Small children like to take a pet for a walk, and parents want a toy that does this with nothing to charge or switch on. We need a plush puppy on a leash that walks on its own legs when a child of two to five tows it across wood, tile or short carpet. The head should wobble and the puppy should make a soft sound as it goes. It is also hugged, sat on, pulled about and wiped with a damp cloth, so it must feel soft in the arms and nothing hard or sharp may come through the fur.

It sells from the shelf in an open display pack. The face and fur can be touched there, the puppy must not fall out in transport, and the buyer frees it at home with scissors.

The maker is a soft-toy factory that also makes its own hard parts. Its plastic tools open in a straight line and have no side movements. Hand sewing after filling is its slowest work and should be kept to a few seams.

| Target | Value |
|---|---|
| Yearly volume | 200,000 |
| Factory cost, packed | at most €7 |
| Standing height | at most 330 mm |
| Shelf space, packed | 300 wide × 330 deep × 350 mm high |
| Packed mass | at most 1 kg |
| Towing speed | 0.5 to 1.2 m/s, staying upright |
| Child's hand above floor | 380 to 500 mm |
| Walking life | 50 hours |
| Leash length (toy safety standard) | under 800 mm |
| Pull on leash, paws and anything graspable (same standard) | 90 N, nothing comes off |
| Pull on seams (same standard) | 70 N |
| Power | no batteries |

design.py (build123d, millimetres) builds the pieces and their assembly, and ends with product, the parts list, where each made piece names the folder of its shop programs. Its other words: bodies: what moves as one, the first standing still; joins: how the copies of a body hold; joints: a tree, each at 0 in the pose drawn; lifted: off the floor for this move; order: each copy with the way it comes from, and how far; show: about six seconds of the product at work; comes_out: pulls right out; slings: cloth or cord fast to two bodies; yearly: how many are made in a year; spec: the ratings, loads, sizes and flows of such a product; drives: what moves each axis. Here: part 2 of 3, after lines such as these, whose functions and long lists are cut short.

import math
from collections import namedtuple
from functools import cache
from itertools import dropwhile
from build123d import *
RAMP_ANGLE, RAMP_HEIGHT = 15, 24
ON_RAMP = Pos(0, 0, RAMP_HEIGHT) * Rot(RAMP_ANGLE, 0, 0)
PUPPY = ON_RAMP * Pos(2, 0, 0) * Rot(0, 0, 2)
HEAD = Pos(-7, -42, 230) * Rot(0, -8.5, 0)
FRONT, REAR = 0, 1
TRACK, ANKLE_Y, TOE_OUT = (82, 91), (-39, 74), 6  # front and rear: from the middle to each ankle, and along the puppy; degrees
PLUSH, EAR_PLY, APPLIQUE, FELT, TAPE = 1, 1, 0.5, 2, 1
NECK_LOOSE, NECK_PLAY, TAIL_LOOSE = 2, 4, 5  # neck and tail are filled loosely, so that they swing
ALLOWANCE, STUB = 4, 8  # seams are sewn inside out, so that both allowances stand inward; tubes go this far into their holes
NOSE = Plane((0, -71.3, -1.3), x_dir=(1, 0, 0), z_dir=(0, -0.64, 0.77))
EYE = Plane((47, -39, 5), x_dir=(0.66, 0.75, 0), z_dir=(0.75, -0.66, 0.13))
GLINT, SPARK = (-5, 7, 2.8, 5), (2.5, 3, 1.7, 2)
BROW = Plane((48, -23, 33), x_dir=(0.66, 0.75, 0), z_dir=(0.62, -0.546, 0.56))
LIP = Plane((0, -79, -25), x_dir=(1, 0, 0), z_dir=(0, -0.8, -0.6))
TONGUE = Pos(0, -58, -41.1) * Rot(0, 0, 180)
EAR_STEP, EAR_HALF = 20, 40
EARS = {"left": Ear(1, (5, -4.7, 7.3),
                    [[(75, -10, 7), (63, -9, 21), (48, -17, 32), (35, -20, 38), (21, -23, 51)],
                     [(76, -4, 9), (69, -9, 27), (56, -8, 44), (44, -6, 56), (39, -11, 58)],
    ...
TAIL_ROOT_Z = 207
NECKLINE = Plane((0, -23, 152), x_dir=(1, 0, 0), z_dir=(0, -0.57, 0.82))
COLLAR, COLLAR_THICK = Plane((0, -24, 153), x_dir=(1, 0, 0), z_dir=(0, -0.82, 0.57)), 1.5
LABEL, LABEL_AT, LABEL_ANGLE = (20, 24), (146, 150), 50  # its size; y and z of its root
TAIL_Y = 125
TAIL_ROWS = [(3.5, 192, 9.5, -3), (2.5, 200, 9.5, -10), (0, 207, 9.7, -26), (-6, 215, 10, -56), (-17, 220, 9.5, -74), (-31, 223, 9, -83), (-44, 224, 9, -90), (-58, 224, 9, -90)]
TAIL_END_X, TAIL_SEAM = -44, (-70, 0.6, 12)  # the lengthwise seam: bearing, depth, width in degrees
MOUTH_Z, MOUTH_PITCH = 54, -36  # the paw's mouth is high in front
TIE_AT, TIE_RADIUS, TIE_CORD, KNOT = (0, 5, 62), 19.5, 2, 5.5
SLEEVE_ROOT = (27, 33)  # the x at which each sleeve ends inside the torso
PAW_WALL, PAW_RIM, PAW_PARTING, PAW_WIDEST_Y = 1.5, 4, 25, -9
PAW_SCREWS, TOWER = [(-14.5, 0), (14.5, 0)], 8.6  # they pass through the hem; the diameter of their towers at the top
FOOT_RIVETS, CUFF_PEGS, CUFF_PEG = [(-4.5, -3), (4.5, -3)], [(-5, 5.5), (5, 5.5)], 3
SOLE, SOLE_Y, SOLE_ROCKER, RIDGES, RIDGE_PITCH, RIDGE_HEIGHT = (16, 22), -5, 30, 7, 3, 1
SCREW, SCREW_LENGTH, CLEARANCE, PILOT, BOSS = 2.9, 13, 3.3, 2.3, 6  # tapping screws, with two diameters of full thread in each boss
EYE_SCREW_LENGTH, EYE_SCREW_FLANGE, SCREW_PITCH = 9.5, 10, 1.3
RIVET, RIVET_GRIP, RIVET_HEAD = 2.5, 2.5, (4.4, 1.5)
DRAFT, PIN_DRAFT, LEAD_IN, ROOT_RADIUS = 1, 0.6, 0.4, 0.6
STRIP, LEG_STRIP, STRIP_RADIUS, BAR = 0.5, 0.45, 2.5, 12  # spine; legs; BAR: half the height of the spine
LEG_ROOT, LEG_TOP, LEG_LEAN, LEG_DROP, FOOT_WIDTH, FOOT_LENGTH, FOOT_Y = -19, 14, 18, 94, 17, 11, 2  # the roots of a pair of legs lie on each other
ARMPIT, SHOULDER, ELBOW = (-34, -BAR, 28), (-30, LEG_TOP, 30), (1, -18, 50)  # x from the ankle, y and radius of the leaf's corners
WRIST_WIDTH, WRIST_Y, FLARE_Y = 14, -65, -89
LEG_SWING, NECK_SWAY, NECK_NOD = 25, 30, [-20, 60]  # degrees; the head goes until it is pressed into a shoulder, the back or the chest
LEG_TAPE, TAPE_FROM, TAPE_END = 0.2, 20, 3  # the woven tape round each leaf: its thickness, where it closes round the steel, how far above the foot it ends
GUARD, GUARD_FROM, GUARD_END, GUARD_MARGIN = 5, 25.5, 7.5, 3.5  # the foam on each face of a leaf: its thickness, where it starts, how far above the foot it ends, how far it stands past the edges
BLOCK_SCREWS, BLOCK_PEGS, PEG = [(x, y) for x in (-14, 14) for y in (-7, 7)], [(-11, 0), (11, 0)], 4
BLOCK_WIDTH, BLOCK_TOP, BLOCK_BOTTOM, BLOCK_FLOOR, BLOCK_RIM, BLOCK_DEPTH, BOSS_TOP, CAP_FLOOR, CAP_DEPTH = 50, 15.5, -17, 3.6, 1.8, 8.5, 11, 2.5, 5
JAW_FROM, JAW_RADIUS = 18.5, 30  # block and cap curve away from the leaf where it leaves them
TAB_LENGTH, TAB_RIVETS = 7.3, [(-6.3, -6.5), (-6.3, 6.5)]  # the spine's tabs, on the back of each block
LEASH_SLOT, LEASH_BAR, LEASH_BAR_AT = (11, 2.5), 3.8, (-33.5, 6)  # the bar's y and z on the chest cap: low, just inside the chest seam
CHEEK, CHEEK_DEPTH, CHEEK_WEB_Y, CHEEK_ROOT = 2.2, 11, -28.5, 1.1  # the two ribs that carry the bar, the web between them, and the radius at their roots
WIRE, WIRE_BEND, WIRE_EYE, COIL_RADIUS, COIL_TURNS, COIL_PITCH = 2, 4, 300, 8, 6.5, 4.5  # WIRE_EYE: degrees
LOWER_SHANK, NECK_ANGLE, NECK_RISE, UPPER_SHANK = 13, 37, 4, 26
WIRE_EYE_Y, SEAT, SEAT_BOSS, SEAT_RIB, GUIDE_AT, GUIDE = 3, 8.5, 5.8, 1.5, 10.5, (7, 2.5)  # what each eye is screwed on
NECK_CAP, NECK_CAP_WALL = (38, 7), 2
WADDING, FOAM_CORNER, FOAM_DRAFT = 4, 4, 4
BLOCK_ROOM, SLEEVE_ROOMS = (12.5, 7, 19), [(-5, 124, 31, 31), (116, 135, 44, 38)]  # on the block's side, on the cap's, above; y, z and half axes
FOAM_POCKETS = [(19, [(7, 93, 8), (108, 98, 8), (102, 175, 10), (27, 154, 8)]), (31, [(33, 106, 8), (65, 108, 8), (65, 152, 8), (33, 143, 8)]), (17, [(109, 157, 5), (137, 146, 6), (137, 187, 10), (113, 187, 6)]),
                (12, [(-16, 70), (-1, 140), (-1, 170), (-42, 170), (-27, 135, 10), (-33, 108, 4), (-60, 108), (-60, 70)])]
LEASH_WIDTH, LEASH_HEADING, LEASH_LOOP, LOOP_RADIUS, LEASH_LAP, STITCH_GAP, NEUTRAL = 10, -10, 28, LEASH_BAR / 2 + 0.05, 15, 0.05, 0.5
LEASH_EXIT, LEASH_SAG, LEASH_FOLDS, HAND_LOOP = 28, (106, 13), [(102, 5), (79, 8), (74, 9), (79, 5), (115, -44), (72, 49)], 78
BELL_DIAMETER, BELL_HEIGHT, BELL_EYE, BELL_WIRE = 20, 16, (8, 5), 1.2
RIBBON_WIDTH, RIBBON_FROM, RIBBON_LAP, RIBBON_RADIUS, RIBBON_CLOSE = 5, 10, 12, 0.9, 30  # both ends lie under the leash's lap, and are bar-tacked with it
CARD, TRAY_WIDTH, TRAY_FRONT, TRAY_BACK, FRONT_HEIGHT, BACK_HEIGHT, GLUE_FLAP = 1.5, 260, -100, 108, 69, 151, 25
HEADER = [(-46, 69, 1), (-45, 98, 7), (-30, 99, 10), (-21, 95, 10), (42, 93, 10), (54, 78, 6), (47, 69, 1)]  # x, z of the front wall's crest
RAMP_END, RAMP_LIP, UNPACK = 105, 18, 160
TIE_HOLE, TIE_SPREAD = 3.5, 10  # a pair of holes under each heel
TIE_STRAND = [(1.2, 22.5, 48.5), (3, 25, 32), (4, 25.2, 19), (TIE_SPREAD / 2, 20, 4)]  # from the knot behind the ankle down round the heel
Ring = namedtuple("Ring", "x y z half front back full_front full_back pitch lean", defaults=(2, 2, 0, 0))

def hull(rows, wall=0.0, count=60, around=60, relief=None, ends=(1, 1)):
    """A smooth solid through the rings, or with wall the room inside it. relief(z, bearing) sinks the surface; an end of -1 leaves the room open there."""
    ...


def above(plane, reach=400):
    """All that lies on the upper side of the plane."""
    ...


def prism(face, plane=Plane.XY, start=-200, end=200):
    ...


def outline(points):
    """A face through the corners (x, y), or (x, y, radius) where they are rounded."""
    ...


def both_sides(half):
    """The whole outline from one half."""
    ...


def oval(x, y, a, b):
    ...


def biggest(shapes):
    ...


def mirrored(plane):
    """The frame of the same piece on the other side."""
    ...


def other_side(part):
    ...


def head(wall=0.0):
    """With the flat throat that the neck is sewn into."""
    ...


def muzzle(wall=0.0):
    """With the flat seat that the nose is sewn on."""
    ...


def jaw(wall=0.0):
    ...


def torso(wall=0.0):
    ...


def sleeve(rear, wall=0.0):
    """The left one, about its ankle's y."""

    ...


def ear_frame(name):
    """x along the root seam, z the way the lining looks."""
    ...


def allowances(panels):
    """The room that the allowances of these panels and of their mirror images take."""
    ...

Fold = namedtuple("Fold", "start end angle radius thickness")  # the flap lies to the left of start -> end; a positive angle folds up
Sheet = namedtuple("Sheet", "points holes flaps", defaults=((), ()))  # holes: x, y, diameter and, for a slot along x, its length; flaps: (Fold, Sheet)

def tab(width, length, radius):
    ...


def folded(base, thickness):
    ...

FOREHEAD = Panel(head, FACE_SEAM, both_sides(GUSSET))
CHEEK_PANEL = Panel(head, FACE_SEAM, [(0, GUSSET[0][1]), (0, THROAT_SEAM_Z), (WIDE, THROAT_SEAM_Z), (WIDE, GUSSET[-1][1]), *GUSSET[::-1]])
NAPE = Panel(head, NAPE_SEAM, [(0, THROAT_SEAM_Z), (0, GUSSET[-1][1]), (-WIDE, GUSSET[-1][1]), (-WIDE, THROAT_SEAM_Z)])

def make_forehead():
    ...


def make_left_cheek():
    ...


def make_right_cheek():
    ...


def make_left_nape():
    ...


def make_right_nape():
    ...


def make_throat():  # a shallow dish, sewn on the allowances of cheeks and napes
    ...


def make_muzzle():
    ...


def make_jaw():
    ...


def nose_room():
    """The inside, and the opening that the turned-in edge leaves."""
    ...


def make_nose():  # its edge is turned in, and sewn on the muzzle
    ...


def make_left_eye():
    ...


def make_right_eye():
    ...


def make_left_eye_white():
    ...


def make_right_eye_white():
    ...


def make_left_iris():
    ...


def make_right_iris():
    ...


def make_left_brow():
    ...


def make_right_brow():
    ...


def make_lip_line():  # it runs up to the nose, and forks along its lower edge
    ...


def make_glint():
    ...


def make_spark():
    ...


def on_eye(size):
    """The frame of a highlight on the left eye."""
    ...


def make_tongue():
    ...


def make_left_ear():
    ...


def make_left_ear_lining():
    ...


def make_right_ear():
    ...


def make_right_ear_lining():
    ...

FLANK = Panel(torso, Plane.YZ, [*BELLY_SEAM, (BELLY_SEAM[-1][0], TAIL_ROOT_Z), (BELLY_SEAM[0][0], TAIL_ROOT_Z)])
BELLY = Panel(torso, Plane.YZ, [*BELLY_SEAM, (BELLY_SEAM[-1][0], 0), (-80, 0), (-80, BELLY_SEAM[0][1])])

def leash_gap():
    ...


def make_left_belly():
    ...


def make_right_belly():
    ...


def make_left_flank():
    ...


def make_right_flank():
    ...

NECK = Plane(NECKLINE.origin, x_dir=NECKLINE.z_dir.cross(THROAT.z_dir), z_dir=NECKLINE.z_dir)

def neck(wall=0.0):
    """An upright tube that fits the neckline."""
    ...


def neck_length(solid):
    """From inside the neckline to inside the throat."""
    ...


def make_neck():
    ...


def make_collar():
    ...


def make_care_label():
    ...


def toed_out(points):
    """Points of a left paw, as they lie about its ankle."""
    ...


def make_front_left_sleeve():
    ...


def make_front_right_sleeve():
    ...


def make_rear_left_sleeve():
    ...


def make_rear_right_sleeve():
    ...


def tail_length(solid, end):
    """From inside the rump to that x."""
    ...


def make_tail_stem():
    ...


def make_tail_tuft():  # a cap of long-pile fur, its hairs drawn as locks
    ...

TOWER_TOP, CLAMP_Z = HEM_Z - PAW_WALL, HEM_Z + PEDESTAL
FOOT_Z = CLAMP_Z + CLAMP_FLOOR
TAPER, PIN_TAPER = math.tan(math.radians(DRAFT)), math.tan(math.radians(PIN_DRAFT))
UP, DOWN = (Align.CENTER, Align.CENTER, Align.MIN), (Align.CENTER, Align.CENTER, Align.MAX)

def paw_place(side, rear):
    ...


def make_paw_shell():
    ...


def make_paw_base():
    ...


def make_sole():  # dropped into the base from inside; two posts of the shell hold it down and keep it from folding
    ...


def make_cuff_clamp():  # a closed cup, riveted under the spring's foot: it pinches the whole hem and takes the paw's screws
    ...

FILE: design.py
def make_ankle_tie():  # knotted behind the ankle; both ends go down through the ramp and are knotted under it
    turn, under, ankle = TIE_RADIUS + TIE_CORD / 2, -CARD - TIE_CORD / 2, Pos(TIE_AT) * Rot(MOUTH_PITCH, 0, 0)
    strand = [*TIE_STRAND, (*TIE_STRAND[-1][:2], under)]
    with BuildPart() as piece:
        with BuildLine() as path:
            FilletPolyline(*strand, *((-x, y, z) for x, y, z in strand[::-1]), radius=TIE_CORD)
        with BuildSketch(Plane(path.line @ 0, z_dir=path.line % 0)):
            Circle(TIE_CORD / 2)
        sweep()
        with Locations((ankle * Pos(0, turn + (KNOT - TIE_CORD) / 2 - 0.1, 0)).position, (0, strand[-1][1], under + (TIE_CORD - KNOT) / 2 - 0.2)):
            Sphere(KNOT / 2)
        with Locations(ankle):
            Torus(turn, TIE_CORD / 2, rotation=(0, 0, -90))
    return piece.part


# ---------------------------------------------------------------- skeleton
BEND, LEG_BEND = STRIP_RADIUS + STRIP, STRIP_RADIUS + LEG_STRIP  # outside radii
LEAN = math.radians(LEG_LEAN)


def leg_plane(rear):
    """Between the roots of a pair of leg springs: y up the legs, z forward."""
    return Pos(0, ANKLE_Y[rear] + FOOT_Y, FOOT_Z + LEG_BEND) * Rot(90 - LEG_LEAN, 0, 0) * Pos(0, LEG_DROP, LEG_STRIP / 2 - LEG_BEND)


def spring_place(side, rear):
    """The left spring lies in front of the right one."""
    return leg_plane(rear) * Pos(0, 0, (side - 1) * LEG_STRIP / 2)


def facing(rear, forward):
    """The frame of what is clamped on the front or back of a pair of leg springs."""
    return leg_plane(rear) * Rot(0, 0 if forward else 180, 0) * Pos(0, 0, LEG_STRIP + LEG_TAPE)


def leg_spring(side, rear):
    """As a left one: a root that is clamped in a block, the leg, and a foot that is riveted to a cuff clamp. Drop and holes bring both paws level and abreast."""
    ahead, ankle = side * LEG_STRIP / 2, TRACK[rear]
    outer, inner, drop = FOOT_WIDTH / 2, -FOOT_WIDTH / 2, LEG_DROP + ahead * math.tan(LEAN)
    foot = Sheet(tab(FOOT_WIDTH, FOOT_LENGTH, 4), [(FOOT_WIDTH / 2 - x, FOOT_Y - y - ahead / math.cos(LEAN), RIVET + 0.1) for x, y in toed_out(FOOT_RIVETS)])
    leg = [ARMPIT, (-WRIST_WIDTH / 2, WRIST_Y, 30), (inner, FLARE_Y, 10), (inner, -drop), (outer, -drop), (outer, FLARE_Y, 10), (WRIST_WIDTH / 2, WRIST_Y, 30), ELBOW, SHOULDER]
    points = [(LEG_ROOT, -BAR, 3), *((ankle + x, *rest) for x, *rest in leg), (LEG_ROOT, LEG_TOP, 3)]
    holes = [(x, y, SCREW + 0.3) for x, y in BLOCK_SCREWS] + [(x, y, PEG + 0.4) for x, y in BLOCK_PEGS]
    return Sheet(points, holes, [(Fold((ankle + outer, -drop), (ankle + inner, -drop), 90 - LEG_LEAN, STRIP_RADIUS, LEG_STRIP), foot)])


def make_front_left_leg_spring():
    return folded(leg_spring(1, FRONT), LEG_STRIP)


def make_front_right_leg_spring():
    return other_side(folded(leg_spring(-1, FRONT), LEG_STRIP))


def make_rear_left_leg_spring():
    return folded(leg_spring(1, REAR), LEG_STRIP)


def make_rear_right_leg_spring():
    return other_side(folded(leg_spring(-1, REAR), LEG_STRIP))


def rivet_tab(x, middle, way, angle):
    """A tab that is riveted to a block. It leaves the web toward +x (way 1) or -x (way -1)."""
    fold = Fold((x, middle + way * BAR), (x, middle - way * BAR), angle, STRIP_RADIUS, STRIP)
    return fold, Sheet(tab(2 * BAR, TAB_LENGTH, 3), [(BAR + y, -x - BEND + STRIP / 2, RIVET + 0.1) for x, y in TAB_RIVETS])


WHEELBASE, BLOCK_BACK = ANKLE_Y[REAR] - ANKLE_Y[FRONT], LEG_STRIP + LEG_TAPE + BLOCK_FLOOR
SPINE_END, SPINE_RISE = WHEELBASE * math.cos(LEAN) - 2 * BLOCK_BACK - BEND, WHEELBASE * math.sin(LEAN)
SPINE_PLACE = leg_plane(FRONT) * Rot(0, 90, 0) * Pos(BLOCK_BACK, 0, -STRIP / 2)
SPINE = Sheet([(BEND, -BAR), (BEND + 10, -BAR, 10), (SPINE_END - 10, SPINE_RISE - BAR, 10), (SPINE_END, SPINE_RISE - BAR), (SPINE_END, SPINE_RISE + BAR), (SPINE_END - 10, SPINE_RISE + BAR, 10), (BEND + 10, BAR, 10), (BEND, BAR)],
              flaps=[rivet_tab(BEND, 0, -1, 90), rivet_tab(SPINE_END, SPINE_RISE, 1, -90)])
WAIST = (SPINE_PLACE * Pos(SPINE_END * 0.3, SPINE_RISE * 0.3, STRIP / 2)).position  # a clamped leaf bends as if hinged here


def make_spine():
    return folded(SPINE, STRIP)


# The neck wire, from the end of its lower eye: lengths, turns about itself, and bends (angle, radius, pitch)
EYE_STEPS = [("BEND", WIRE_EYE / 2, WIRE_BEND, 0)] * 2
TO_COIL = [*EYE_STEPS, ("FEED", LOWER_SHANK), ("TURN", 90), ("BEND", NECK_ANGLE, WIRE_BEND, 0), ("FEED", NECK_RISE), ("TURN", -90), ("BEND", 90, WIRE_BEND, 0), ("TURN", 90)]
TO_CAP = [*TO_COIL, ("BEND", 360 * COIL_TURNS, COIL_RADIUS, COIL_PITCH), ("TURN", 90), ("BEND", 90, WIRE_BEND, 0), ("FEED", UPPER_SHANK)]
NECK_WIRE, WIRE_START = [*TO_CAP, *EYE_STEPS], Rot(0, 0, -WIRE_EYE) * Pos(WIRE_BEND, 0, 0) * Rot(0, 0, 90)


def wound(frame, turn, radius, pitch):
    return frame * Pos(0, radius, pitch * turn / 360) * Rot(0, 0, turn) * Pos(0, -radius, 0)


def along_wire(steps):
    """The frame after those steps: x runs with the wire, and y points into its next bend."""
    frame = WIRE_START
    for kind, amount, *curve in steps:
        frame = wound(frame, amount, *curve) if curve else frame * (Rot(amount, 0, 0) if kind == "TURN" else Pos(amount, 0, 0))
    return frame


NECK_PLACE = facing(FRONT, True) * Pos(0, WIRE_EYE_Y, SEAT + WIRE / 2)
COIL = NECK_PLACE * along_wire(TO_COIL) * Pos(0, COIL_RADIUS, COIL_TURNS * COIL_PITCH / 2)  # its middle: y forward, z up its axis
CAP_PLACE = NECK_PLACE * along_wire(TO_CAP) * Pos(0, WIRE_BEND, SEAT + WIRE / 2) * Rot(180, 0, 90)


def wire_path():
    for k, (kind, amount, *curve) in enumerate(NECK_WIRE):
        start, end = along_wire(NECK_WIRE[:k]), along_wire(NECK_WIRE[:k + 1])
        if kind == "FEED":
            yield Edge.make_line(start.position, end.position)
        elif kind == "BEND" and not curve[1]:
            yield Edge.make_three_point_arc(start.position, wound(start, amount / 2, *curve).position, end.position)
        elif kind == "BEND":  # half a turn at a time; the pitch runs out at both ends
            slope = lambda turn: (Plane(wound(start, turn, *curve)).x_dir + Plane(start).z_dir * (0 < turn < amount) * COIL_PITCH / math.tau / COIL_RADIUS).normalized()
            for turn in range(0, round(amount), 180):
                yield Edge.make_spline([wound(start, turn + part, *curve).position for part in range(0, 181, 30)], [slope(turn), slope(turn + 180)], scale=False)


def make_neck_spring():
    with BuildPart() as piece:
        with BuildSketch(Plane(WIRE_START * Rot(0, 90, 0))):
            Circle(WIRE / 2)
        sweep(path=Wire(list(wire_path())))
    return piece.part


def eye_seat():
    """A boss that passes through a wire eye, ribs that the eye lies on, and a notch that holds its shank."""
    boss, rib = SEAT + WIRE - 0.3, 2 * WIRE_BEND + 2 * WIRE
    with BuildPart() as seat:
        Cone(SEAT_BOSS / 2 + boss * PIN_TAPER, SEAT_BOSS / 2, boss, align=UP)
        for size in ((rib, SEAT_RIB), (SEAT_RIB, rib)):
            with BuildSketch():
                Rectangle(*size)
            extrude(amount=SEAT, taper=PIN_DRAFT)
        with BuildSketch():
            with Locations((GUIDE[0] / 2, GUIDE_AT)):
                Rectangle(*GUIDE)
        extrude(amount=SEAT + WIRE, taper=PIN_DRAFT)
        with Locations((WIRE_BEND, GUIDE_AT, SEAT)):
            Box(WIRE + 0.15, 2 * GUIDE[1], WIRE, align=UP, mode=Mode.SUBTRACT)
    return seat.part


def eye_pilot():
    return Solid.make_cone(PILOT / 2, PILOT / 2 + (SEAT + WIRE) * PIN_TAPER, SEAT + WIRE)


def make_neck_cap():  # carries the head's filling on the spring's upper eye
    radius, depth, seat = NECK_CAP[0] / 2, NECK_CAP[1], eye_seat()
    with BuildPart() as piece:
        Cone(radius, radius - depth * 2 * TAPER, depth, align=UP)
        with Locations((0, 0, NECK_CAP_WALL)):
            Cone(radius - NECK_CAP_WALL - depth * 2 * TAPER, radius - NECK_CAP_WALL, depth - NECK_CAP_WALL, align=UP, mode=Mode.SUBTRACT)
        fillet(piece.faces().filter_by(Plane.XY).sort_by(Axis.Z)[1].edges(), 1)
        fillet(piece.faces().sort_by(Axis.Z)[-1].edges(), 0.6)
        add(seat)
        add(eye_pilot(), mode=Mode.SUBTRACT)
    return piece.part


BLOCK_PARTING = BLOCK_FLOOR + STRIP - RIVET_GRIP  # the rivets' heads are sunk to here


def clamp_plate(depth, floor):
    """A rimmed plate whose face z = 0 bears on a leg spring."""
    height = BLOCK_TOP - BLOCK_BOTTOM
    with BuildPart() as plate:
        with BuildSketch(Plane.XY.offset(BLOCK_PARTING)) as widest:
            with Locations((0, BLOCK_BOTTOM + height / 2)):
                RectangleRounded(BLOCK_WIDTH, height, 5)
        extrude(amount=depth - BLOCK_PARTING, taper=DRAFT)
        extrude(widest.sketch, amount=-BLOCK_PARTING, taper=DRAFT)
        with BuildSketch(Plane.XZ):
            with Locations((0, JAW_RADIUS)):
                SlotCenterToCenter(2 * JAW_FROM, 2 * JAW_RADIUS)
        extrude(amount=height, both=True, mode=Mode.INTERSECT)
        with BuildSketch(Plane.XY.offset(depth)):
            with Locations((0, BLOCK_BOTTOM + height / 2)):
                RectangleRounded(BLOCK_WIDTH - 2 * BLOCK_RIM, height - 2 * BLOCK_RIM, 5 - BLOCK_RIM)
        extrude(amount=floor - depth, taper=DRAFT, mode=Mode.SUBTRACT)
        fillet(next(face for face in plate.faces().filter_by(Plane.XY) if abs(face.center().Z - floor) < 0.01).edges(), 0.8)
    return plate.part


def make_leg_block():
    plate = clamp_plate(BLOCK_DEPTH, BLOCK_FLOOR)
    with BuildPart() as piece:
        add(plate)
        with Locations(*[(x, y, BLOCK_FLOOR) for x, y in BLOCK_SCREWS]):
            Cone(BOSS / 2 + BOSS_TOP * TAPER, BOSS / 2, BOSS_TOP - BLOCK_FLOOR, align=UP)
        fillet([edge for edge in piece.edges(Select.LAST).group_by(Axis.Z)[0] if edge.is_closed], ROOT_RADIUS)
        with Locations(*BLOCK_SCREWS):
            Cone(PILOT / 2, PILOT / 2 + BOSS_TOP * PIN_TAPER, BOSS_TOP, align=UP, mode=Mode.SUBTRACT)
            Cone(PILOT / 2 + LEAD_IN, PILOT / 2, BLOCK_PARTING, align=UP, mode=Mode.SUBTRACT)
        with Locations(*TAB_RIVETS):
            Cylinder(RIVET / 2 + 0.05, BLOCK_FLOOR, align=UP, mode=Mode.SUBTRACT)
            Cylinder(RIVET_HEAD[0] / 2 + 0.4, BLOCK_PARTING, align=UP, mode=Mode.SUBTRACT)
        with Locations(*BLOCK_PEGS):
            Cone(PEG / 2 - 0.15, PEG / 2, CAP_FLOOR + LEG_STRIP + LEG_TAPE, align=DOWN)
        chamfer(piece.edges().group_by(Axis.Z)[0], LEAD_IN)
    return piece.part


def make_hip_cap():
    plate = clamp_plate(CAP_DEPTH, CAP_FLOOR)
    with BuildPart() as piece:
        add(plate)
        with Locations(*BLOCK_SCREWS):
            Cylinder(CLEARANCE / 2, CAP_DEPTH, align=UP, mode=Mode.SUBTRACT)
        with Locations(*BLOCK_PEGS):
            Cylinder(PEG / 2 + 0.1, CAP_DEPTH, align=UP, mode=Mode.SUBTRACT)
    return piece.part


def cove(x, way, start, end):
    """The radius at the root of a rib whose face, at that x, looks that way."""
    lean = -way * TAPER
    corners = [(x - way, 1), (x + way * CHEEK_ROOT, 1), (x + way * CHEEK_ROOT, CAP_FLOOR), (x + lean * CAP_FLOOR, CAP_FLOOR, CHEEK_ROOT), (x + lean * CAP_DEPTH, CAP_DEPTH), (x - way, CAP_DEPTH)]
    return prism(outline(corners), Plane.XZ, -end, -start)


def make_chest_cap():  # a hip cap with the bar that the leash is sewn round and the seat of the neck spring
    cap, seat, (bar_y, bar_z), half = make_hip_cap(), eye_seat(), LEASH_BAR_AT, LEASH_SLOT[0] / 2
    nose, top, draft = bar_y - LEASH_BAR / 2 - 1.5, BLOCK_TOP - BLOCK_RIM / 2, CHEEK_DEPTH * TAPER
    coves = [cove(side * x, side * way, start, top) for side in (-1, 1) for x, way, start in ((half, -1, CHEEK_WEB_Y), (half + CHEEK, 1, BLOCK_BOTTOM + BLOCK_RIM / 2))]
    with BuildPart() as piece:
        with BuildSketch(Plane.YZ):
            add(outline([(nose, 0), (top, 0), (top - draft, CHEEK_DEPTH), (BLOCK_BOTTOM, CHEEK_DEPTH, 20), (nose + draft, bar_z + LEASH_BAR / 2 + 1, 3.5)]))
        extrude(amount=half + CHEEK, both=True)
        with BuildSketch(Plane.XZ):
            for side in (-1, 1):
                add(outline([(side * x, z) for x, z in ((half, 0), (half + CHEEK, 0), (half + CHEEK - draft, CHEEK_DEPTH), (half + draft, CHEEK_DEPTH))]))
        extrude(amount=-nose, both=True, mode=Mode.INTERSECT)
        with Locations((0, (CHEEK_WEB_Y + BLOCK_BOTTOM + 1) / 2)):
            Box(2 * half + CHEEK, BLOCK_BOTTOM + 1 - CHEEK_WEB_Y, CAP_FLOOR, align=UP)
        with Locations(Pos(0, bar_y, bar_z) * Rot(0, 90, 0)):
            Cylinder(LEASH_BAR / 2, 2 * half + CHEEK)
        add([cap, *coves])
        with Locations((0, WIRE_EYE_Y)):
            add(seat)
            add(eye_pilot(), mode=Mode.SUBTRACT)
    return piece.part


def spring_guard(rear):
    """Adhesive foam for each face of a leaf, from the block down to the cuff clamp; past the steel's edges the two pads stick to each other."""
    low = (GUARD_FROM, GUARD_END - LEG_DROP)
    with BuildPart() as piece:
        with BuildSketch() as shape:
            add(outline(leg_spring(1, rear).points))
            offset(amount=GUARD_MARGIN)
            with Locations(low):
                Rectangle(2 * TRACK[rear], 2 * LEG_DROP, align=Align.MIN, mode=Mode.INTERSECT)
            fillet([corner for corner in shape.vertices() if min(abs(corner.X - low[0]), abs(corner.Y - low[1])) < 0.01], 3)
        extrude(amount=GUARD)
    return piece.part


def make_front_spring_guard():
    return spring_guard(FRONT)


def make_rear_spring_guard():
    return spring_guard(REAR)


def leg_tape(rear):
    """Woven tape, closed round a leaf from the jaws down into the cuff clamp. Its root lies on the leaf's outer face only, and is clamped with it."""
    leaf = leg_spring(1, rear)
    steel = prism(outline(leaf.points), start=LEG_TAPE, end=LEG_TAPE + LEG_STRIP)
    with BuildPart() as piece:
        with BuildSketch():
            add(outline(leaf.points))
            offset(amount=LEG_TAPE)
            with Locations((2 * LEG_ROOT, TAPE_END - LEG_DROP)):
                Rectangle(2 * TRACK[rear], 2 * LEG_DROP, align=Align.MIN, mode=Mode.INTERSECT)
        extrude(amount=LEG_STRIP + 2 * LEG_TAPE)
        with Locations((TAPE_FROM, 0, LEG_TAPE + LEG_STRIP)):
            Box(100, 100, 10, align=(Align.MAX, Align.CENTER, Align.MAX), mode=Mode.SUBTRACT)
        add(steel, mode=Mode.SUBTRACT)
        for x, y, diameter in leaf.holes:
            with Locations((x, y, 0)):
                Cylinder(diameter / 2, 4, mode=Mode.SUBTRACT)
    return piece.part


def make_front_leg_tape():
    return leg_tape(FRONT)


def make_rear_leg_tape():
    return leg_tape(REAR)


def tape_place(side, rear):
    """A right leg takes the same tape, turned over."""
    return spring_place(side, rear) * (Pos(0, 0, -LEG_TAPE) if side > 0 else Pos(0, 0, LEG_STRIP + LEG_TAPE) * Rot(0, 180, 0))


def guard_place(side, rear, forward):
    """A right leg takes the same guards, turned over."""
    under = LEG_STRIP + LEG_TAPE if forward else -LEG_TAPE - GUARD
    return spring_place(side, rear) * (Pos(0, 0, under) if side > 0 else Pos(0, 0, under + GUARD) * Rot(0, 180, 0))


def block_notch(rear):
    """Open toward the belly, so that the foam drops over the skeleton and the legs swing in it."""
    block, cap, top = BLOCK_ROOM
    return facing(rear, not rear) * prism(outline([(-LEG_DROP, -block), (top, -block, FOAM_CORNER), (top, cap, FOAM_CORNER), (-LEG_DROP, cap)]), Plane.YZ)


def foam_pockets():
    """What is moulded into the flat face of a half."""
    spine = SPINE_PLACE * prism(outline(SPINE.points), start=0, end=STRIP)
    return [spine, *(Solid.extrude_taper(Plane.YZ.offset(-1).location * outline(corners), (depth + 1, 0, 0), FOAM_DRAFT) for depth, corners in FOAM_POCKETS)]


@cache
def foam_blank():
    """The outside of the left half, notched for the blocks and sunk where sleeves, neck and tail come in."""
    outside, rooms = torso(PLUSH + WADDING), [above(NECKLINE.offset(-STUB), 45), above(Plane.XY.offset(TAIL_ROOT_Z - STUB))]
    rooms += [hollow for rear in (FRONT, REAR) for hollow in (block_notch(rear), prism(oval(*SLEEVE_ROOMS[rear]), Plane.YZ, SLEEVE_ROOT[rear] - 1))]
    with BuildPart() as blank:
        add(outside)
        split(bisect_by=Plane.YZ)
        for hollow in rooms:
            add(hollow, mode=Mode.SUBTRACT)
    return blank.part


@cache
def make_left_body_foam():
    blank, pockets = foam_blank(), foam_pockets()
    with BuildPart() as piece:
        add(blank)
        for pocket in pockets:
            add(pocket, mode=Mode.SUBTRACT)
    return piece.part


def make_right_body_foam():
    return other_side(make_left_body_foam())


def tapping_screw(length, flange=()):
    with BuildPart() as piece:
        with BuildSketch(Plane.XZ):
            Polygon((0, -length), (0.3, -length), (SCREW / 2, 2.3 - length), (SCREW / 2, 0), *(flange or [(2.75, 0)]), (2.75, 1.4), (1.8, 2.4), (0, 2.4), align=None)
        revolve(axis=Axis.Z)
        with Locations((0, 0, 2.4)):
            Box(3, 0.7, 2.6, mode=Mode.SUBTRACT)
            Box(0.7, 3, 2.6, mode=Mode.SUBTRACT)
    return piece.part


def make_screw():
    return tapping_screw(SCREW_LENGTH)


def make_eye_screw():
    return tapping_screw(EYE_SCREW_LENGTH, [(EYE_SCREW_FLANGE / 2, 0), (EYE_SCREW_FLANGE / 2, 0.8), (2.75, 1)])


def make_rivet():
    head = [(RIVET / 2, 0), (RIVET_HEAD[0] / 2, 0), (1.8, 0.8), (0.8, 1.4), (0, RIVET_HEAD[1])]
    with BuildPart() as piece:
        with BuildSketch(Plane.XZ):
            Polygon(*head[::-1], *((r, -RIVET_GRIP - z) for r, z in head), align=None)
        revolve(axis=Axis.Z)
    return piece.part


# ---------------------------------------------------------------- leash, bell and filling
LEASH_EYE = Pos((facing(FRONT, True) * Pos(0, *LEASH_BAR_AT)).position) * Rot(90 + LEASH_HEADING, 0, 0)  # z: the way the leash leaves
LEASH_OUT = Plane(LEASH_EYE * Pos(0, LOOP_RADIUS, 0))
LEASH_TAIL = (2 * LOOP_RADIUS - (2 * LOOP_RADIUS + TAPE) * (1 - math.cos(math.radians(LEASH_LOOP))) - STITCH_GAP) / math.sin(math.radians(LEASH_LOOP))
HANG = math.radians(LEASH_HEADING + LEASH_SAG[0])
LEASH_HANG = ((LEASH_OUT.location * Pos(0, TAPE / 2, LEASH_EXIT)).position.Z - TAPE / 2 - (LEASH_SAG[1] + TAPE / 2) * (math.cos(math.radians(LEASH_HEADING)) + 1)) / math.sin(HANG)
LEASH_RUNS = [(LEASH_LAP, -LEASH_LOOP, LOOP_RADIUS, 0), (LEASH_TAIL, 180 + LEASH_LOOP, LOOP_RADIUS, 0), (LEASH_EXIT, *LEASH_SAG, 0), (LEASH_HANG, 180 - math.degrees(HANG), LEASH_SAG[1], 0),
              *((length, 180, TAPE, skew) for length, skew in LEASH_FOLDS), (HAND_LOOP + 4, 180 + math.degrees((2 * TAPE - STITCH_GAP) / HAND_LOOP), TAPE, 0), (HAND_LOOP, 0, 0, 0)]


def leash_steps(runs):
    """For each run, the frames of its cross sections, straight part and turn; x along the tape, z out of its face."""
    frame, slant = Location(), 0
    for length, angle, radius, skew in runs:
        ahead = frame * Pos(length, 0, 0) * Rot(0, 0, skew)
        drift = -math.radians(abs(angle)) * (radius + NEUTRAL * TAPE) * math.tan(math.radians(skew))
        axis = TAPE + radius if angle > 0 else -radius
        turn = [(ahead * Pos(0, drift * k / 8, axis) * Rot(0, -angle * k / 8, 0) * Pos(0, 0, -axis), skew) for k in range(9)]
        yield [(frame * Rot(0, 0, slant), slant), turn[0]], turn * bool(angle)
        frame, slant = turn[-1][0] * Rot(0, 0, -skew), skew


LEASH_PLACE = LEASH_OUT.location * Pos(0, TAPE, 0) * Rot(0, -90, 0) * Rot(90, 0, 0) * list(leash_steps(LEASH_RUNS))[1][1][-1][0].inverse()


def tape_section(frame, skew):
    half = LEASH_WIDTH / 2 / math.cos(math.radians(skew))
    return [(frame * Pos(0, y, z)).position for y, z in ((-half, 0), (half, 0), (half, TAPE), (-half, TAPE))]


def make_leash():  # both loops are closed by bar tacks, which aren't drawn
    sides = []
    for straight, turn in leash_steps(LEASH_RUNS):
        for stretch in filter(None, (straight, turn)):
            rails = [Edge.make_spline(list(line)) for line in zip(*(tape_section(*section) for section in stretch))]
            sides += [Face.make_surface_from_curves(a, b) for a, b in zip(rails, rails[1:] + rails[:1])]
    ends = [next(leash_steps(LEASH_RUNS))[0][0], straight[-1]]
    with BuildPart() as piece:
        add(Solid(Shell(sides + [Face(Wire.make_polygon(tape_section(*end))) for end in ends])))
    return piece.part


CLOSE = math.radians(RIBBON_CLOSE)
RIBBON_TAIL = (RIBBON_RADIUS * (1 + math.cos(CLOSE)) - (RIBBON_RADIUS + APPLIQUE) * (1 - math.cos(CLOSE)) - 0.02) / math.sin(CLOSE)
RIBBON_LENGTH = RIBBON_LAP + RIBBON_TAIL * math.cos(CLOSE) + (2 * RIBBON_RADIUS + APPLIQUE) * math.sin(CLOSE)
RIBBON_BACK = Sheet(tab(RIBBON_WIDTH, RIBBON_TAIL, 0), flaps=[(Fold((0, RIBBON_TAIL), (RIBBON_WIDTH, RIBBON_TAIL), -RIBBON_CLOSE, RIBBON_RADIUS, APPLIQUE), Sheet(tab(RIBBON_WIDTH, RIBBON_LAP, 0)))])
RIBBON = Sheet([(-RIBBON_WIDTH / 2, 0), (RIBBON_WIDTH / 2, 0), (RIBBON_WIDTH / 2, RIBBON_LENGTH), (-RIBBON_WIDTH / 2, RIBBON_LENGTH)],
               flaps=[(Fold((-RIBBON_WIDTH / 2, RIBBON_LENGTH), (RIBBON_WIDTH / 2, RIBBON_LENGTH), 180 + RIBBON_CLOSE, RIBBON_RADIUS, APPLIQUE), RIBBON_BACK)])
BELL_LOOP = LEASH_OUT.location * Pos(0, -TAPE - 2 * STITCH_GAP, RIBBON_FROM) * Rot(90, 0, 0)
BELL_AT = (BELL_LOOP * Pos(0, RIBBON_LENGTH + RIBBON_RADIUS - BELL_WIRE / 2, APPLIQUE + RIBBON_RADIUS)).position


def make_bell_loop():
    return folded(RIBBON, APPLIQUE)


def make_bell():
    r, top = BELL_DIAMETER / 2 - 0.7, 1 - BELL_EYE[1]
    with BuildPart() as piece:
        with BuildSketch(Plane.XZ):
            with Locations((0, BELL_WIRE / 2)):
                RectangleRounded(BELL_EYE[0], BELL_EYE[1] + 1, 1.5, align=(Align.CENTER, Align.MAX))
            with Locations((0, -BELL_WIRE / 2)):
                RectangleRounded(BELL_EYE[0] - 2 * BELL_WIRE, BELL_EYE[1] - BELL_WIRE, 0.3, align=(Align.CENTER, Align.MAX), mode=Mode.SUBTRACT)
        extrude(amount=BELL_WIRE / 3, both=True)
        with BuildSketch(Plane.XZ):
            add(outline([(0, top), (0, top - BELL_HEIGHT), (r, top - BELL_HEIGHT, 6), (r, top, 6)]))
        revolve(axis=Axis.Z)
        with Locations((0, 0, top - BELL_HEIGHT / 2 + 1)):
            Torus(r, 0.7)
        with Locations((0, 0, top - BELL_HEIGHT)):
            Box(1.4, BELL_DIAMETER, 9, mode=Mode.SUBTRACT)
        with Locations(Pos(0, 0, top - BELL_HEIGHT + 4.5) * Rot(90, 0, 0)):
            Cylinder(1.5, BELL_DIAMETER, mode=Mode.SUBTRACT)
    return piece.part


def room(frame, x, y, z):
    """A box in that frame, from the two ends of each axis."""
    return frame * Solid.make_box(x[1] - x[0], y[1] - y[0], z[1] - z[0]).translate((x[0], y[0], z[0]))


def coil_room():
    return Solid.make_cylinder(COIL_RADIUS + WIRE / 2 - 0.1, COIL_TURNS * COIL_PITCH + 6 * WIRE_BEND, Plane(COIL).offset(-COIL_TURNS * COIL_PITCH / 2 - 3 * WIRE_BEND))


def make_torso_filling():  # wadding, wrapped round the body foam
    sleeves = [sleeve(rear).translate((0, ANKLE_Y[rear], 0)) for rear in (FRONT, REAR)]
    rooms = [torso(PLUSH + WADDING), allowances([FLANK, BELLY]), *sleeves, *(s.mirror(Plane.YZ) for s in sleeves), leash_gap(), above(NECKLINE.offset(-STUB), 45), above(Plane.XY.offset(TAIL_ROOT_Z - STUB))]
    filling = torso(PLUSH)
    for hollow in rooms:
        filling = biggest(filling.cut(hollow))
    return filling


def make_neck_filling():  # the coil works a channel in it
    hug = COIL_RADIUS + WIRE / 2 - 0.1
    channel = COIL * prism(outline(both_sides([(hug + NECK_PLAY, -hug, COIL_RADIUS), (hug + NECK_PLAY, hug, COIL_RADIUS)])))
    return biggest(neck_length(neck(PLUSH + NECK_LOOSE)).cut(NECK.location.inverse() * channel))


def make_nose_filling():
    padding = nose_room()
    with BuildPart() as piece:
        add(padding)
        split(bisect_by=Plane.XY)
    return piece.part


def make_tail_filling():  # firm at the root and loose at the tip
    rows = [(x, z, r - TAIL_LOOSE * min(max(x / TAIL_END_X, 0), 1), lean) for x, z, r, lean in TAIL_ROWS]
    return tail_length(hull([Ring(x, 0, z - TAIL_ROOT_Z, r, r, r, lean=lean) for x, z, r, lean in rows], PLUSH, 30, 32), TAIL_END_X + TAIL_LOOSE)


def make_head_filling():
    spring = [coil_room(), Solid.make_cylinder(NECK_CAP[0] / 2, NECK_CAP[1], Plane(CAP_PLACE)), room(CAP_PLACE, (-6, 8), (-6, UPPER_SHANK), (1, SEAT + WIRE + 2.5))]
    skull, bulges, rooms = biggest(head(PLUSH).cut(allowances([FOREHEAD, CHEEK_PANEL, NAPE]))), [muzzle(PLUSH), jaw(PLUSH)], [HEAD.inverse() * r for r in (NECK.location * neck_length(neck()), *spring)]
    roots = [Solid.make_cylinder(ALLOWANCE + 2 * EAR_PLY, EAR_HALF, Plane(ear_frame(name).origin, z_dir=ear_frame(name).x_dir).offset(-EAR_HALF / 2)) for name in EARS]  # where the ears are tucked in
    with BuildPart() as piece:
        add(skull)
        add(bulges)
        for hollow in rooms + roots:
            add(hollow, mode=Mode.SUBTRACT)
    return piece.part


# ---------------------------------------------------------------- tray
CORNER = 2 * CARD  # outside radius of every crease
HALF, Y0, Y1 = TRAY_WIDTH / 2 - CORNER, TRAY_FRONT + CORNER, TRAY_BACK - CORNER
END_HALF = HALF - CARD - 0.1  # the end walls' glue flaps lie inside the side walls

RISE = math.atan2(BACK_HEIGHT - FRONT_HEIGHT, TRAY_BACK - TRAY_FRONT)


def crease(start, end, angle=90):
    return Fold(start, end, angle, CARD, CARD)


def end_wall(height, crest=()):
    top, width = height - CORNER, 2 * END_HALF
    glued = top - 8 - GLUE_FLAP * math.tan(RISE) * (not crest)
    ear = Sheet(tab(glued - 2, GLUE_FLAP, 4))
    points = [(0, 0), (width, 0), (width, top), *((END_HALF - x, z - CORNER, r) for x, z, r in crest), (0, top)]
    return Sheet(points, flaps=[(crease((0, 2), (0, glued)), ear), (crease((width, glued), (width, 2)), ear)])


def side_wall(first, last):
    """Rolled over at its sloping top into a double wall; first and last are the heights at its two ends."""
    length = Y1 - Y0
    first, last = first - 2 * CORNER, last - 2 * CORNER
    slope = math.atan2(last - first, length)
    rim = length / math.cos(slope)
    foot = lambda s, drop: (s - drop * math.sin(slope), drop * math.cos(slope), 2)
    inner = Sheet([(0, 0), (rim, 0), foot(rim, last), foot(0, first)])
    return Sheet([(0, 0), (length, 0), (length, last), (0, first)], flaps=[(crease((0, first), (length, last), 180), inner)])


TRAY = Sheet([(-HALF, Y0), (HALF, Y0), (HALF, Y1), (-HALF, Y1)],
             flaps=[(crease((END_HALF, Y0), (-END_HALF, Y0)), end_wall(FRONT_HEIGHT, HEADER)), (crease((-END_HALF, Y1), (END_HALF, Y1)), end_wall(BACK_HEIGHT)),
              (crease((-HALF, Y0), (-HALF, Y1)), side_wall(FRONT_HEIGHT + 1, BACK_HEIGHT - 1)), (crease((HALF, Y1), (HALF, Y0)), side_wall(BACK_HEIGHT - 1, FRONT_HEIGHT + 1))])
RAMP_HALF, SLOPE = TRAY_WIDTH / 2 - 2 * CORNER - 0.5, math.radians(RAMP_ANGLE)
RAMP_START = (2 * CARD - RAMP_HEIGHT) / math.sin(SLOPE) + CARD * math.tan(SLOPE / 2)
RAMP_LEG = RAMP_HEIGHT + RAMP_END * math.sin(SLOPE) - CORNER * math.cos(SLOPE) - CARD
TIE_HOLES = [(*tuple((ON_RAMP.inverse() * PUPPY * paw_place(side, rear) * Pos(end * TIE_SPREAD / 2, TIE_STRAND[-1][1])).position)[:2], TIE_HOLE) for side in (-1, 1) for rear in (FRONT, REAR) for end in (-1, 1)]
RAMP = Sheet([(-RAMP_HALF, RAMP_START), (RAMP_HALF, RAMP_START), (RAMP_HALF, RAMP_END), (-RAMP_HALF, RAMP_END)], TIE_HOLES,
             flaps=[(crease((RAMP_HALF, RAMP_START), (-RAMP_HALF, RAMP_START), RAMP_ANGLE), Sheet(tab(2 * RAMP_HALF, RAMP_LIP, 3))),
              (crease((-RAMP_HALF, RAMP_END), (RAMP_HALF, RAMP_END), -90 - RAMP_ANGLE), Sheet(tab(2 * RAMP_HALF, RAMP_LEG, 3)))])


def make_tray():
    return folded(TRAY, CARD)


def make_tray_ramp():
    return folded(RAMP, CARD)


if __name__ == "__main__":
    on_head, legs = PUPPY * HEAD, [(side, rear) for rear in (FRONT, REAR) for side in (1, -1)]
    paws = [PUPPY * paw_place(*leg) for leg in legs]
    shell, base, sole, clamp, tie = make_paw_shell(), make_paw_base(), make_sole(), make_cuff_clamp(), make_ankle_tie()
    glint, spark, block, rivet, screw, eye_screw = make_glint(), make_spark(), make_leg_block(), make_rivet(), make_screw(), make_eye_screw()
    front_guard, rear_guard = make_front_spring_guard(), make_rear_spring_guard()
    front_tape, rear_tape = make_front_leg_tape(), make_rear_leg_tape()
    screws = [PUPPY * facing(rear, not rear) * Pos(x, y, CAP_FLOOR) for rear in (FRONT, REAR) for x, y in BLOCK_SCREWS]
    screws += [place * Pos(x, y, TOWER_TOP - PAW_WALL) * Rot(180, 0, 0) for place in paws for x, y in PAW_SCREWS]
    rivets = [PUPPY * facing(rear, rear) * Pos(x, y, BLOCK_FLOOR + STRIP) for rear in (FRONT, REAR) for x, y in TAB_RIVETS]
    rivets += [place * Pos(x, y, FOOT_Z + LEG_STRIP) for place in paws for x, y in FOOT_RIVETS]
    assembly = Compound(children=[
        *[place * tie for place in paws],  # Ankle tie
        PUPPY * spring_place(1, FRONT) * make_front_left_leg_spring(),  # Front left leg spring-1
        PUPPY * spring_place(-1, FRONT) * make_front_right_leg_spring(),  # Front right leg spring-1
        PUPPY * spring_place(1, REAR) * make_rear_left_leg_spring(),  # Rear left leg spring-1
        PUPPY * spring_place(-1, REAR) * make_rear_right_leg_spring(),  # Rear right leg spring-1
        PUPPY * SPINE_PLACE * make_spine(),  # Spine-1
        PUPPY * NECK_PLACE * make_neck_spring(),  # Neck spring-1
        *[PUPPY * facing(rear, rear) * block for rear in (FRONT, REAR)],  # Leg block
        PUPPY * facing(FRONT, True) * make_chest_cap(),  # Chest cap-1
        PUPPY * facing(REAR, False) * make_hip_cap(),  # Hip cap-1
        *[place * screw for place in screws],  # Screw
        PUPPY * CAP_PLACE * make_neck_cap(),  # Neck cap-1
        *[PUPPY * place * eye_screw for place in (NECK_PLACE * Pos(0, 0, WIRE / 2), CAP_PLACE * Pos(0, 0, SEAT + WIRE))],  # Eye screw
        *[place * rivet for place in rivets],  # Rivet
        *[PUPPY * tape_place(side, FRONT) * front_tape for side in (1, -1)],  # Front leg tape
        *[PUPPY * tape_place(side, REAR) * rear_tape for side in (1, -1)],  # Rear leg tape
        *[PUPPY * guard_place(side, FRONT, forward) * front_guard for side in (1, -1) for forward in (True, False)],  # Front spring guard
        *[PUPPY * guard_place(side, REAR, forward) * rear_guard for side in (1, -1) for forward in (True, False)],  # Rear spring guard
        PUPPY * make_left_body_foam(),  # Left body foam-1
        PUPPY * make_right_body_foam(),  # Right body foam-1
        *[place * Pos(0, 0, CLAMP_Z) * clamp for place in paws],  # Cuff clamp
        *[place * shell for place in paws],  # Paw shell
        *[place * base for place in paws],  # Paw base
        *[place * Pos(0, SOLE_Y, 0) * sole for place in paws],  # Sole
        PUPPY * Pos(0, ANKLE_Y[FRONT], 0) * make_front_left_sleeve(),  # Front left sleeve-1
        PUPPY * Pos(0, ANKLE_Y[FRONT], 0) * make_front_right_sleeve(),  # Front right sleeve-1
        PUPPY * Pos(0, ANKLE_Y[REAR], 0) * make_rear_left_sleeve(),  # Rear left sleeve-1
        PUPPY * Pos(0, ANKLE_Y[REAR], 0) * make_rear_right_sleeve(),  # Rear right sleeve-1
        PUPPY * make_left_belly(),  # Left belly-1
        PUPPY * make_right_belly(),  # Right belly-1
        PUPPY * make_left_flank(),  # Left flank-1
        PUPPY * make_right_flank(),  # Right flank-1
        PUPPY * Plane((-APPLIQUE / 2, *LABEL_AT), x_dir=(0, 0, -1), z_dir=(1, 0, 0)).location * make_care_label(),  # Care label-1
        PUPPY * make_torso_filling(),  # Torso filling-1
        PUPPY * NECK.location * make_neck_filling(),  # Neck filling-1
        PUPPY * NECK.location * make_neck(),  # Neck-1
        PUPPY * COLLAR.location * make_collar(),  # Collar-1
        PUPPY * BELL_LOOP * make_bell_loop(),  # Bell loop-1
        PUPPY * Pos(BELL_AT) * Rot(-RAMP_ANGLE, 0, 0) * make_bell(),  # Bell-1
        PUPPY * LEASH_PLACE * make_leash(),  # Leash-1
        on_head * make_head_filling(),  # Head filling-1
        on_head * make_forehead(),  # Forehead-1
        on_head * make_left_cheek(),  # Left cheek-1
        on_head * make_right_cheek(),  # Right cheek-1
        on_head * make_left_nape(),  # Left nape-1
        on_head * make_right_nape(),  # Right nape-1
        on_head * make_throat(),  # Throat-1
        on_head * make_muzzle(),  # Muzzle-1
        on_head * make_jaw(),  # Jaw-1
        on_head * NOSE.location * make_nose(),  # Nose-1
        on_head * NOSE.location * make_nose_filling(),  # Nose filling-1
        on_head * TONGUE * make_tongue(),  # Tongue-1
        on_head * LIP.location * make_lip_line(),  # Lip line-1
        on_head * EYE.location * make_left_eye(),  # Left eye-1
        on_head * mirrored(EYE).location * make_right_eye(),  # Right eye-1
        on_head * EYE.location * make_left_eye_white(),  # Left eye white-1
        on_head * mirrored(EYE).location * make_right_eye_white(),  # Right eye white-1
        on_head * EYE.location * make_left_iris(),  # Left iris-1
        on_head * mirrored(EYE).location * make_right_iris(),  # Right iris-1
        *[on_head * frame.location * glint for frame in (on_eye(GLINT), mirrored(on_eye(GLINT)))],  # Glint
        *[on_head * frame.location * spark for frame in (on_eye(SPARK), mirrored(on_eye(SPARK)))],  # Spark
        on_head * BROW.location * make_left_brow(),  # Left brow-1
        on_head * mirrored(BROW).location * make_right_brow(),  # Right brow-1
        on_head * ear_frame("left").location * make_left_ear(),  # Left ear-1
        on_head * ear_frame("left").location * make_left_ear_lining(),  # Left ear lining-1
        on_head * ear_frame("right").location * make_right_ear(),  # Right ear-1
        on_head * ear_frame("right").location * make_right_ear_lining(),  # Right ear lining-1
        PUPPY * Pos(0, TAIL_Y, TAIL_ROOT_Z) * make_tail_stem(),  # Tail stem-1
        PUPPY * Pos(0, TAIL_Y, TAIL_ROOT_Z) * make_tail_filling(),  # Tail filling-1
        PUPPY * Pos(TAIL_END_X, TAIL_Y, TAIL_ROWS[-1][1]) * Rot(-RAMP_ANGLE, 0, 90) * make_tail_tuft(),  # Tail tuft-1
        make_tray(),  # Tray-1
        ON_RAMP * Pos(0, 0, -CARD) * make_tray_ramp(),  # Tray ramp-1
    ])


# ---------------------------------------------------------------- product
def spot(*point, frame=PUPPY):
    return [round(v, 3) for v in (frame * Pos(*point)).position]


def way(*direction, frame=PUPPY):
    return [round(v, 5) for v in ((frame * Pos(*direction)).position - frame.position).normalized()]


def made(material, finish, *names, **more):
    return {name: {"folder": name.lower().replace(" ", "_"), "material": material, "finish": finish, **more} for name in names}


def filling(grams):
    return {"bought": f"loose polyester fibre, {grams} g", "material": "felt", "finish": "white fabric", "grams": grams}


def thread(colour, *names):
    return {name: {"bought": f"polyester embroidery thread No. 40, {name.lower()}", "material": "fabric", "finish": f"{colour} fabric"} for name in names}


def flexure(name, on, moves, at, axis, swing, piece):  # the piece bends along its length
    return {"name": name, "type": "hinge", "on": on, "moves": moves, "at": at, "axis": axis, "range": swing, "flexes": piece, "after": {"unpack": UNPACK}}


def put(*copies, come=None, travel=60, **more):
    return {"put": list(copies), **({"from": come, "travel": travel} if come else {}), **more}


def copies(piece, first, count):
    return [f"{piece}-{first + k}" for k in range(count)]


def trot(swing, seconds=0.4):
    """One step: a diagonal pair of legs is dragged back as the other springs forward, by less, and spine, head, tail and ears swing with it."""
    legs = {f"{name} leg": 14 if (side * swing > 0) != rear else -6 for _, name, side, rear in LEGS}
    rest = {"spine yaw": 6, "spine roll": 3, "neck nod": 7, "neck sway": 10, "tail wag": 26, "tail bob": 8, "bell": 10}
    return {"move": {**{joint: abs(swing) * angle for joint, angle in legs.items()}, **{joint: swing * angle for joint, angle in rest.items()}, "left ear": 30 * max(swing, 0), "right ear": 30 * max(-swing, 0)}, "seconds": seconds}


LEGS = [(k + 1, f"{'rear' if k > 1 else 'front'} {'right' if k % 2 else 'left'}", -1 if k % 2 else 1, k > 1) for k in range(4)]  # copy number, name, side, rear
spring_of = lambda name: f"{name.capitalize()} leg spring-1"
sleeve_of = lambda name: f"{name.capitalize()} sleeve-1"
tape_of = lambda name: f"{name.split()[0].capitalize()} leg tape-{1 + name.endswith('right')}"
guards_of = lambda name: copies(f"{name.split()[0].capitalize()} spring guard", 1 + 2 * name.endswith("right"), 2)
FLANKS, BELLIES, FOAMS = ([f"{side} {piece}-1" for side in ("Left", "Right")] for piece in ("flank", "belly", "body foam"))
FACE = [["Forehead", "Left cheek"], ["Forehead", "Right cheek"], ["Left cheek", "Right cheek"], ["Left cheek", "Left nape"], ["Right cheek", "Right nape"], ["Left nape", "Right nape"],
        ["Forehead", "Left nape"], ["Forehead", "Right nape"], ["Throat", "Left cheek"], ["Throat", "Right cheek"], ["Throat", "Left nape"], ["Throat", "Right nape"],
        ["Muzzle", "Forehead"], ["Muzzle", "Left cheek"], ["Muzzle", "Right cheek"], ["Jaw", "Left cheek"], ["Jaw", "Right cheek"], ["Nose", "Muzzle"], ["Lip line", "Muzzle"], ["Tongue", "Muzzle"], ["Tongue", "Jaw"],
        *([f"{side} {patch}", f"{side} {under}"] for side in ("Left", "Right") for patch, under in (("eye", "cheek"), ("brow", "cheek"), ("iris", "eye"), ("eye white", "eye")))]
SEAMS = [[f"{a}-1", f"{b}-1"] for a, b in FACE] + [[f"{light}-{k}", f"{side} eye-1"] for light in ("Glint", "Spark") for k, side in ((1, "Left"), (2, "Right"))]
HEAD_COPIES = sorted({copy for seam in SEAMS for copy in seam})
FORWARD, LEG_UP, UPWARD, DOWNWARD = way(0, 0, 1, frame=PUPPY * leg_plane(FRONT)), way(0, 1, 0, frame=PUPPY * leg_plane(FRONT)), way(0, 0, 1), way(0, 0, -1)
BACKWARD, ON_HEAD = [-v for v in FORWARD], PUPPY * HEAD
COIL_FOOT = spot(0, 0, -COIL_TURNS * COIL_PITCH / 2, frame=PUPPY * COIL)
scaled = lambda direction, length: [round(v * length, 3) for v in direction]
on_face = lambda frame: way(*frame.z_dir, frame=ON_HEAD)

product = {
    "name": "Leash-led walking plush puppy in its display tray",
    "yearly": 200000,
    "pieces": {
        **made("spring steel", "zinc steel", "Front left leg spring", "Front right leg spring", "Rear left leg spring", "Rear right leg spring", "Spine", "Neck spring", flexible=True),
        **made("ABS", "#d8d8d0 plastic", "Leg block", "Chest cap", "Hip cap", "Cuff clamp"),
        **made("PP", "#d8d8d0 plastic", "Neck cap"),
        **made("ABS", "#f2f2f0 plastic", "Paw shell", "Paw base"),
        **made("TPE", "#e4e4de rubber", "Sole"),
        **made("foam", "#e6e0c8 rubber", "Front spring guard", "Rear spring guard", "Left body foam", "Right body foam"),
        **made("fabric", "#d9a873 fabric", "Forehead", "Left cheek", "Right cheek", "Left nape", "Right nape", "Throat", "Neck", "Left belly", "Right belly", "Left flank", "Right flank",
               "Front left sleeve", "Front right sleeve", "Rear left sleeve", "Rear right sleeve"),
        **made("fabric", "#efe8da fabric", "Muzzle", "Jaw"),
        **made("fabric", "#16161a fabric", "Nose"),
        **made("fabric", "#f4f4f4 fabric", "Care label", "Front leg tape", "Rear leg tape"),
        **thread("#16161a", "Lip line", "Left eye", "Right eye", "Left brow", "Right brow"),
        **thread("#f4f4f4", "Left eye white", "Right eye white", "Glint", "Spark"),
        **thread("#5fa040", "Left iris", "Right iris"),
        **made("fabric", "#53302a fabric", "Left ear", "Right ear"),
        **made("fabric", "#a5633e fabric", "Left ear lining", "Right ear lining", "Tail stem"),
        **made("fabric", "#1f86c4 fabric", "Collar", "Bell loop"),
        **made("fabric", "#b5121f fabric", "Leash"),
        **made("felt", "#b5121f fabric", "Tongue"),
        **made("card", "#55b6dc card", "Tray"),
        **made("card", "#6f9428 card", "Tray ramp"),
        "Screw": {"bought": f"TAPPING {SCREW}x{SCREW_LENGTH}"},
        "Eye screw": {"bought": f"flange-head tapping screw {SCREW} x {EYE_SCREW_LENGTH}", "material": "cold-heading steel C10C", "finish": "zinc steel", "grams": 1.1,
                      "threads": [{"male": True, "d": SCREW, "pitch": -SCREW_PITCH, "from": [0, 0, 0], "to": [0, 0, -EYE_SCREW_LENGTH]}]},
        "Rivet": {"bought": f"RIVET {RIVET}x{RIVET_GRIP}"},
        "Ankle tie": {"bought": "nylon cord 2 mm", "material": "fabric", "finish": "#efe8da fabric", "grams": 0.7},
        "Bell": {"bought": "jingle bell 20 mm, nickel plated", "material": "steel DC01", "finish": "chrome", "grams": 5},
        "Tail tuft": {"bought": "long-pile faux-fur pompom 60 mm", "material": "fabric", "finish": "#f6f6f4 fabric", "grams": 7},
        "Head filling": filling(38), "Neck filling": filling(2), "Tail filling": filling(0.5), "Nose filling": filling(0.2),
        "Torso filling": {"bought": f"bonded polyester wadding, {WADDING} mm", "material": "felt", "finish": "white fabric", "grams": 8},
    },
    "bodies": {
        "shoulders": ["Leg block-1", "Chest cap-1", "Eye screw-1", *copies("Screw", 1, 4), *copies("Rivet", 1, 2)],
        "torso": [*FOAMS, "Torso filling-1", *BELLIES, *FLANKS, "Neck-1", "Collar-1", "Bell loop-1", "Leash-1", "Care label-1", "Tail stem-1"],  # skin and filling bend with the spine
        "hips": ["Spine-1", "Leg block-2", "Hip cap-1", *copies("Screw", 5, 4), *copies("Rivet", 3, 2)],
        **{f"{name} leg": [spring_of(name), *(f"{piece}-{k}" for piece in ("Cuff clamp", "Paw shell", "Paw base", "Sole")), tape_of(name), *guards_of(name),
                           *copies("Screw", 7 + 2 * k, 2), *copies("Rivet", 3 + 2 * k, 2), sleeve_of(name)] for k, name, _, _ in LEGS},
        "neck": ["Neck filling-1"],  # the link between the two axes of one spring
        "head": ["Neck spring-1", "Neck cap-1", "Eye screw-2", "Head filling-1", "Nose filling-1", *HEAD_COPIES],
        "left ear": ["Left ear-1", "Left ear lining-1"],
        "right ear": ["Right ear-1", "Right ear lining-1"],
        "tail": ["Tail filling-1"],  # the link between the two axes of one stem
        "tuft": ["Tail tuft-1"],
        "bell": ["Bell-1"],
        "tray": ["Tray-1", "Tray ramp-1", *copies("Ankle tie", 1, 4)],
    },
    "joins": [
        *([*seam, "sew"] for seam in SEAMS),
        *([*pair, "sew"] for pair in (FLANKS, BELLIES, *zip(FLANKS, BELLIES))), ["Neck-1", "Throat-1", "sew"],
        *([copy, flank, "sew"] for copy in ("Neck-1", "Collar-1", "Care label-1", "Tail stem-1") for flank in FLANKS),
        *([copy, belly, "sew"] for copy in ("Leash-1", "Bell loop-1", "Neck-1", "Collar-1") for belly in BELLIES),
        ["Bell loop-1", "Leash-1", "sew"], ["Tail tuft-1", "Tail stem-1", "sew"],
        *([f"{side} ear-1", f"{side} {other}-1", "sew"] for side in ("Left", "Right") for other in ("ear lining", "cheek")),
        *([sleeve_of(name), panel, "sew"] for _, name, side, _ in LEGS for panel in (FLANKS[side < 0], BELLIES[side < 0])),
        *([tape_of(name), spring_of(name), "glue"] for _, name, _, _ in LEGS),
        *([guard, tape_of(name), "glue"] for _, name, _, _ in LEGS for guard in guards_of(name)),
        *([half, "Spine-1", "glue"] for half in FOAMS), [*FOAMS, "glue"],
        *([tie, "Tray ramp-1", "tie"] for tie in copies("Ankle tie", 1, 4)),
        ["Tray ramp-1", "Tray-1", "glue"],  # the tray's own corner flaps are glued too
    ],
    "joints": [
        {"name": "unpack", "type": "slide", "on": "shoulders", "moves": "tray", "at": [0, 0, 0], "axis": [0, 0, -1], "range": [0, UNPACK], "comes_out": True, "lifted": True},  # the ties are cut and the puppy is lifted out
        flexure("spine roll", "torso", "hips", spot(*WAIST), way(0, 1, 0), [-5, 5], "Spine-1"),
        flexure("spine yaw", "shoulders", "torso", spot(*WAIST), UPWARD, [-10, 10], "Spine-1"),
        *(flexure(f"{name} leg", "hips" if rear else "shoulders", f"{name} leg", spot(side * JAW_FROM, 0, 0, frame=PUPPY * leg_plane(rear)), way(1, 0, 0),
                  [-LEG_SWING, LEG_SWING], spring_of(name)) for _, name, side, rear in LEGS),
        flexure("neck nod", "neck", "head", COIL_FOOT, way(1, 0, 0), NECK_NOD, "Neck spring-1"),
        flexure("neck sway", "shoulders", "neck", COIL_FOOT, way(0, 1, 0, frame=PUPPY * COIL), [-NECK_SWAY, NECK_SWAY], "Neck spring-1"),
        *(flexure(f"{name} ear", "head", f"{name} ear", spot(*ear_frame(name).origin, frame=ON_HEAD), way(*ear_frame(name).x_dir * ear.side, frame=ON_HEAD), [0, 120], f"{name.capitalize()} ear-1") for name, ear in EARS.items()),
        flexure("tail wag", "torso", "tail", spot(0, TAIL_Y, TAIL_ROOT_Z), UPWARD, [-30, 30], "Tail stem-1"),
        flexure("tail bob", "tail", "tuft", spot(TAIL_ROWS[3][0], TAIL_Y, TAIL_ROWS[3][1]), way(0, 1, 0), [-10, 50], "Tail stem-1"),  # as packed, the tuft hangs just clear of the flank
        flexure("bell", "torso", "bell", spot(*BELL_AT), way(0, 1, 0), [-30, 30], "Bell loop-1"),
    ],
    "drives": [],  # the child's pull on the leash is the only drive
    "slings": [*([sleeve_of(name), "torso", f"{name} leg"] for _, name, _, _ in LEGS), *([tape_of(name), "hips" if rear else "shoulders", f"{name} leg"] for _, name, _, rear in LEGS), ["Neck-1", "torso", "head"], ["Leash-1", "shoulders", "torso"]],
    "order": [
        put("Leg block-1"), put("Spine-1", come=BACKWARD), put(*copies("Rivet", 1, 2), come=FORWARD),
        put("Leg block-2", come=BACKWARD), put(*copies("Rivet", 3, 2), come=BACKWARD),
        *(step for k, name, side, rear in (LEGS[1], LEGS[0], LEGS[2], LEGS[3]) for step in (
            {"group": f"{name} spring", "steps": [put(f"Cuff clamp-{k}"), put(spring_of(name), come=UPWARD), put(*copies("Rivet", 3 + 2 * k, 2), come=UPWARD),
                                                  put(tape_of(name), in_place="threaded"), *(put(guard, come=face, travel=20) for guard, face in zip(guards_of(name), (FORWARD, BACKWARD)))]},
            put(f"@{name} spring", come=BACKWARD if rear else FORWARD, travel=40))),
        {"group": "chest", "steps": [
            put("Chest cap-1"), put("Leash-1", in_place="threaded"),  # bar-tacked round the bar of the loose cap, as on a buckle
            {"group": "bell", "steps": [put("Bell-1"), put("Bell loop-1", in_place="threaded")]}, put("@bell", come=DOWNWARD, travel=20),
            put("Neck spring-1", come=FORWARD), put("Eye screw-1", come=FORWARD),
            put("Neck cap-1", come=way(0, 0, -1, frame=PUPPY * CAP_PLACE)), put("Eye screw-2", come=way(0, 0, 1, frame=PUPPY * CAP_PLACE))]},
        put("@chest", come=FORWARD), put(*copies("Screw", 1, 4), come=FORWARD),
        put("Hip cap-1", come=BACKWARD), put(*copies("Screw", 5, 4), come=BACKWARD),
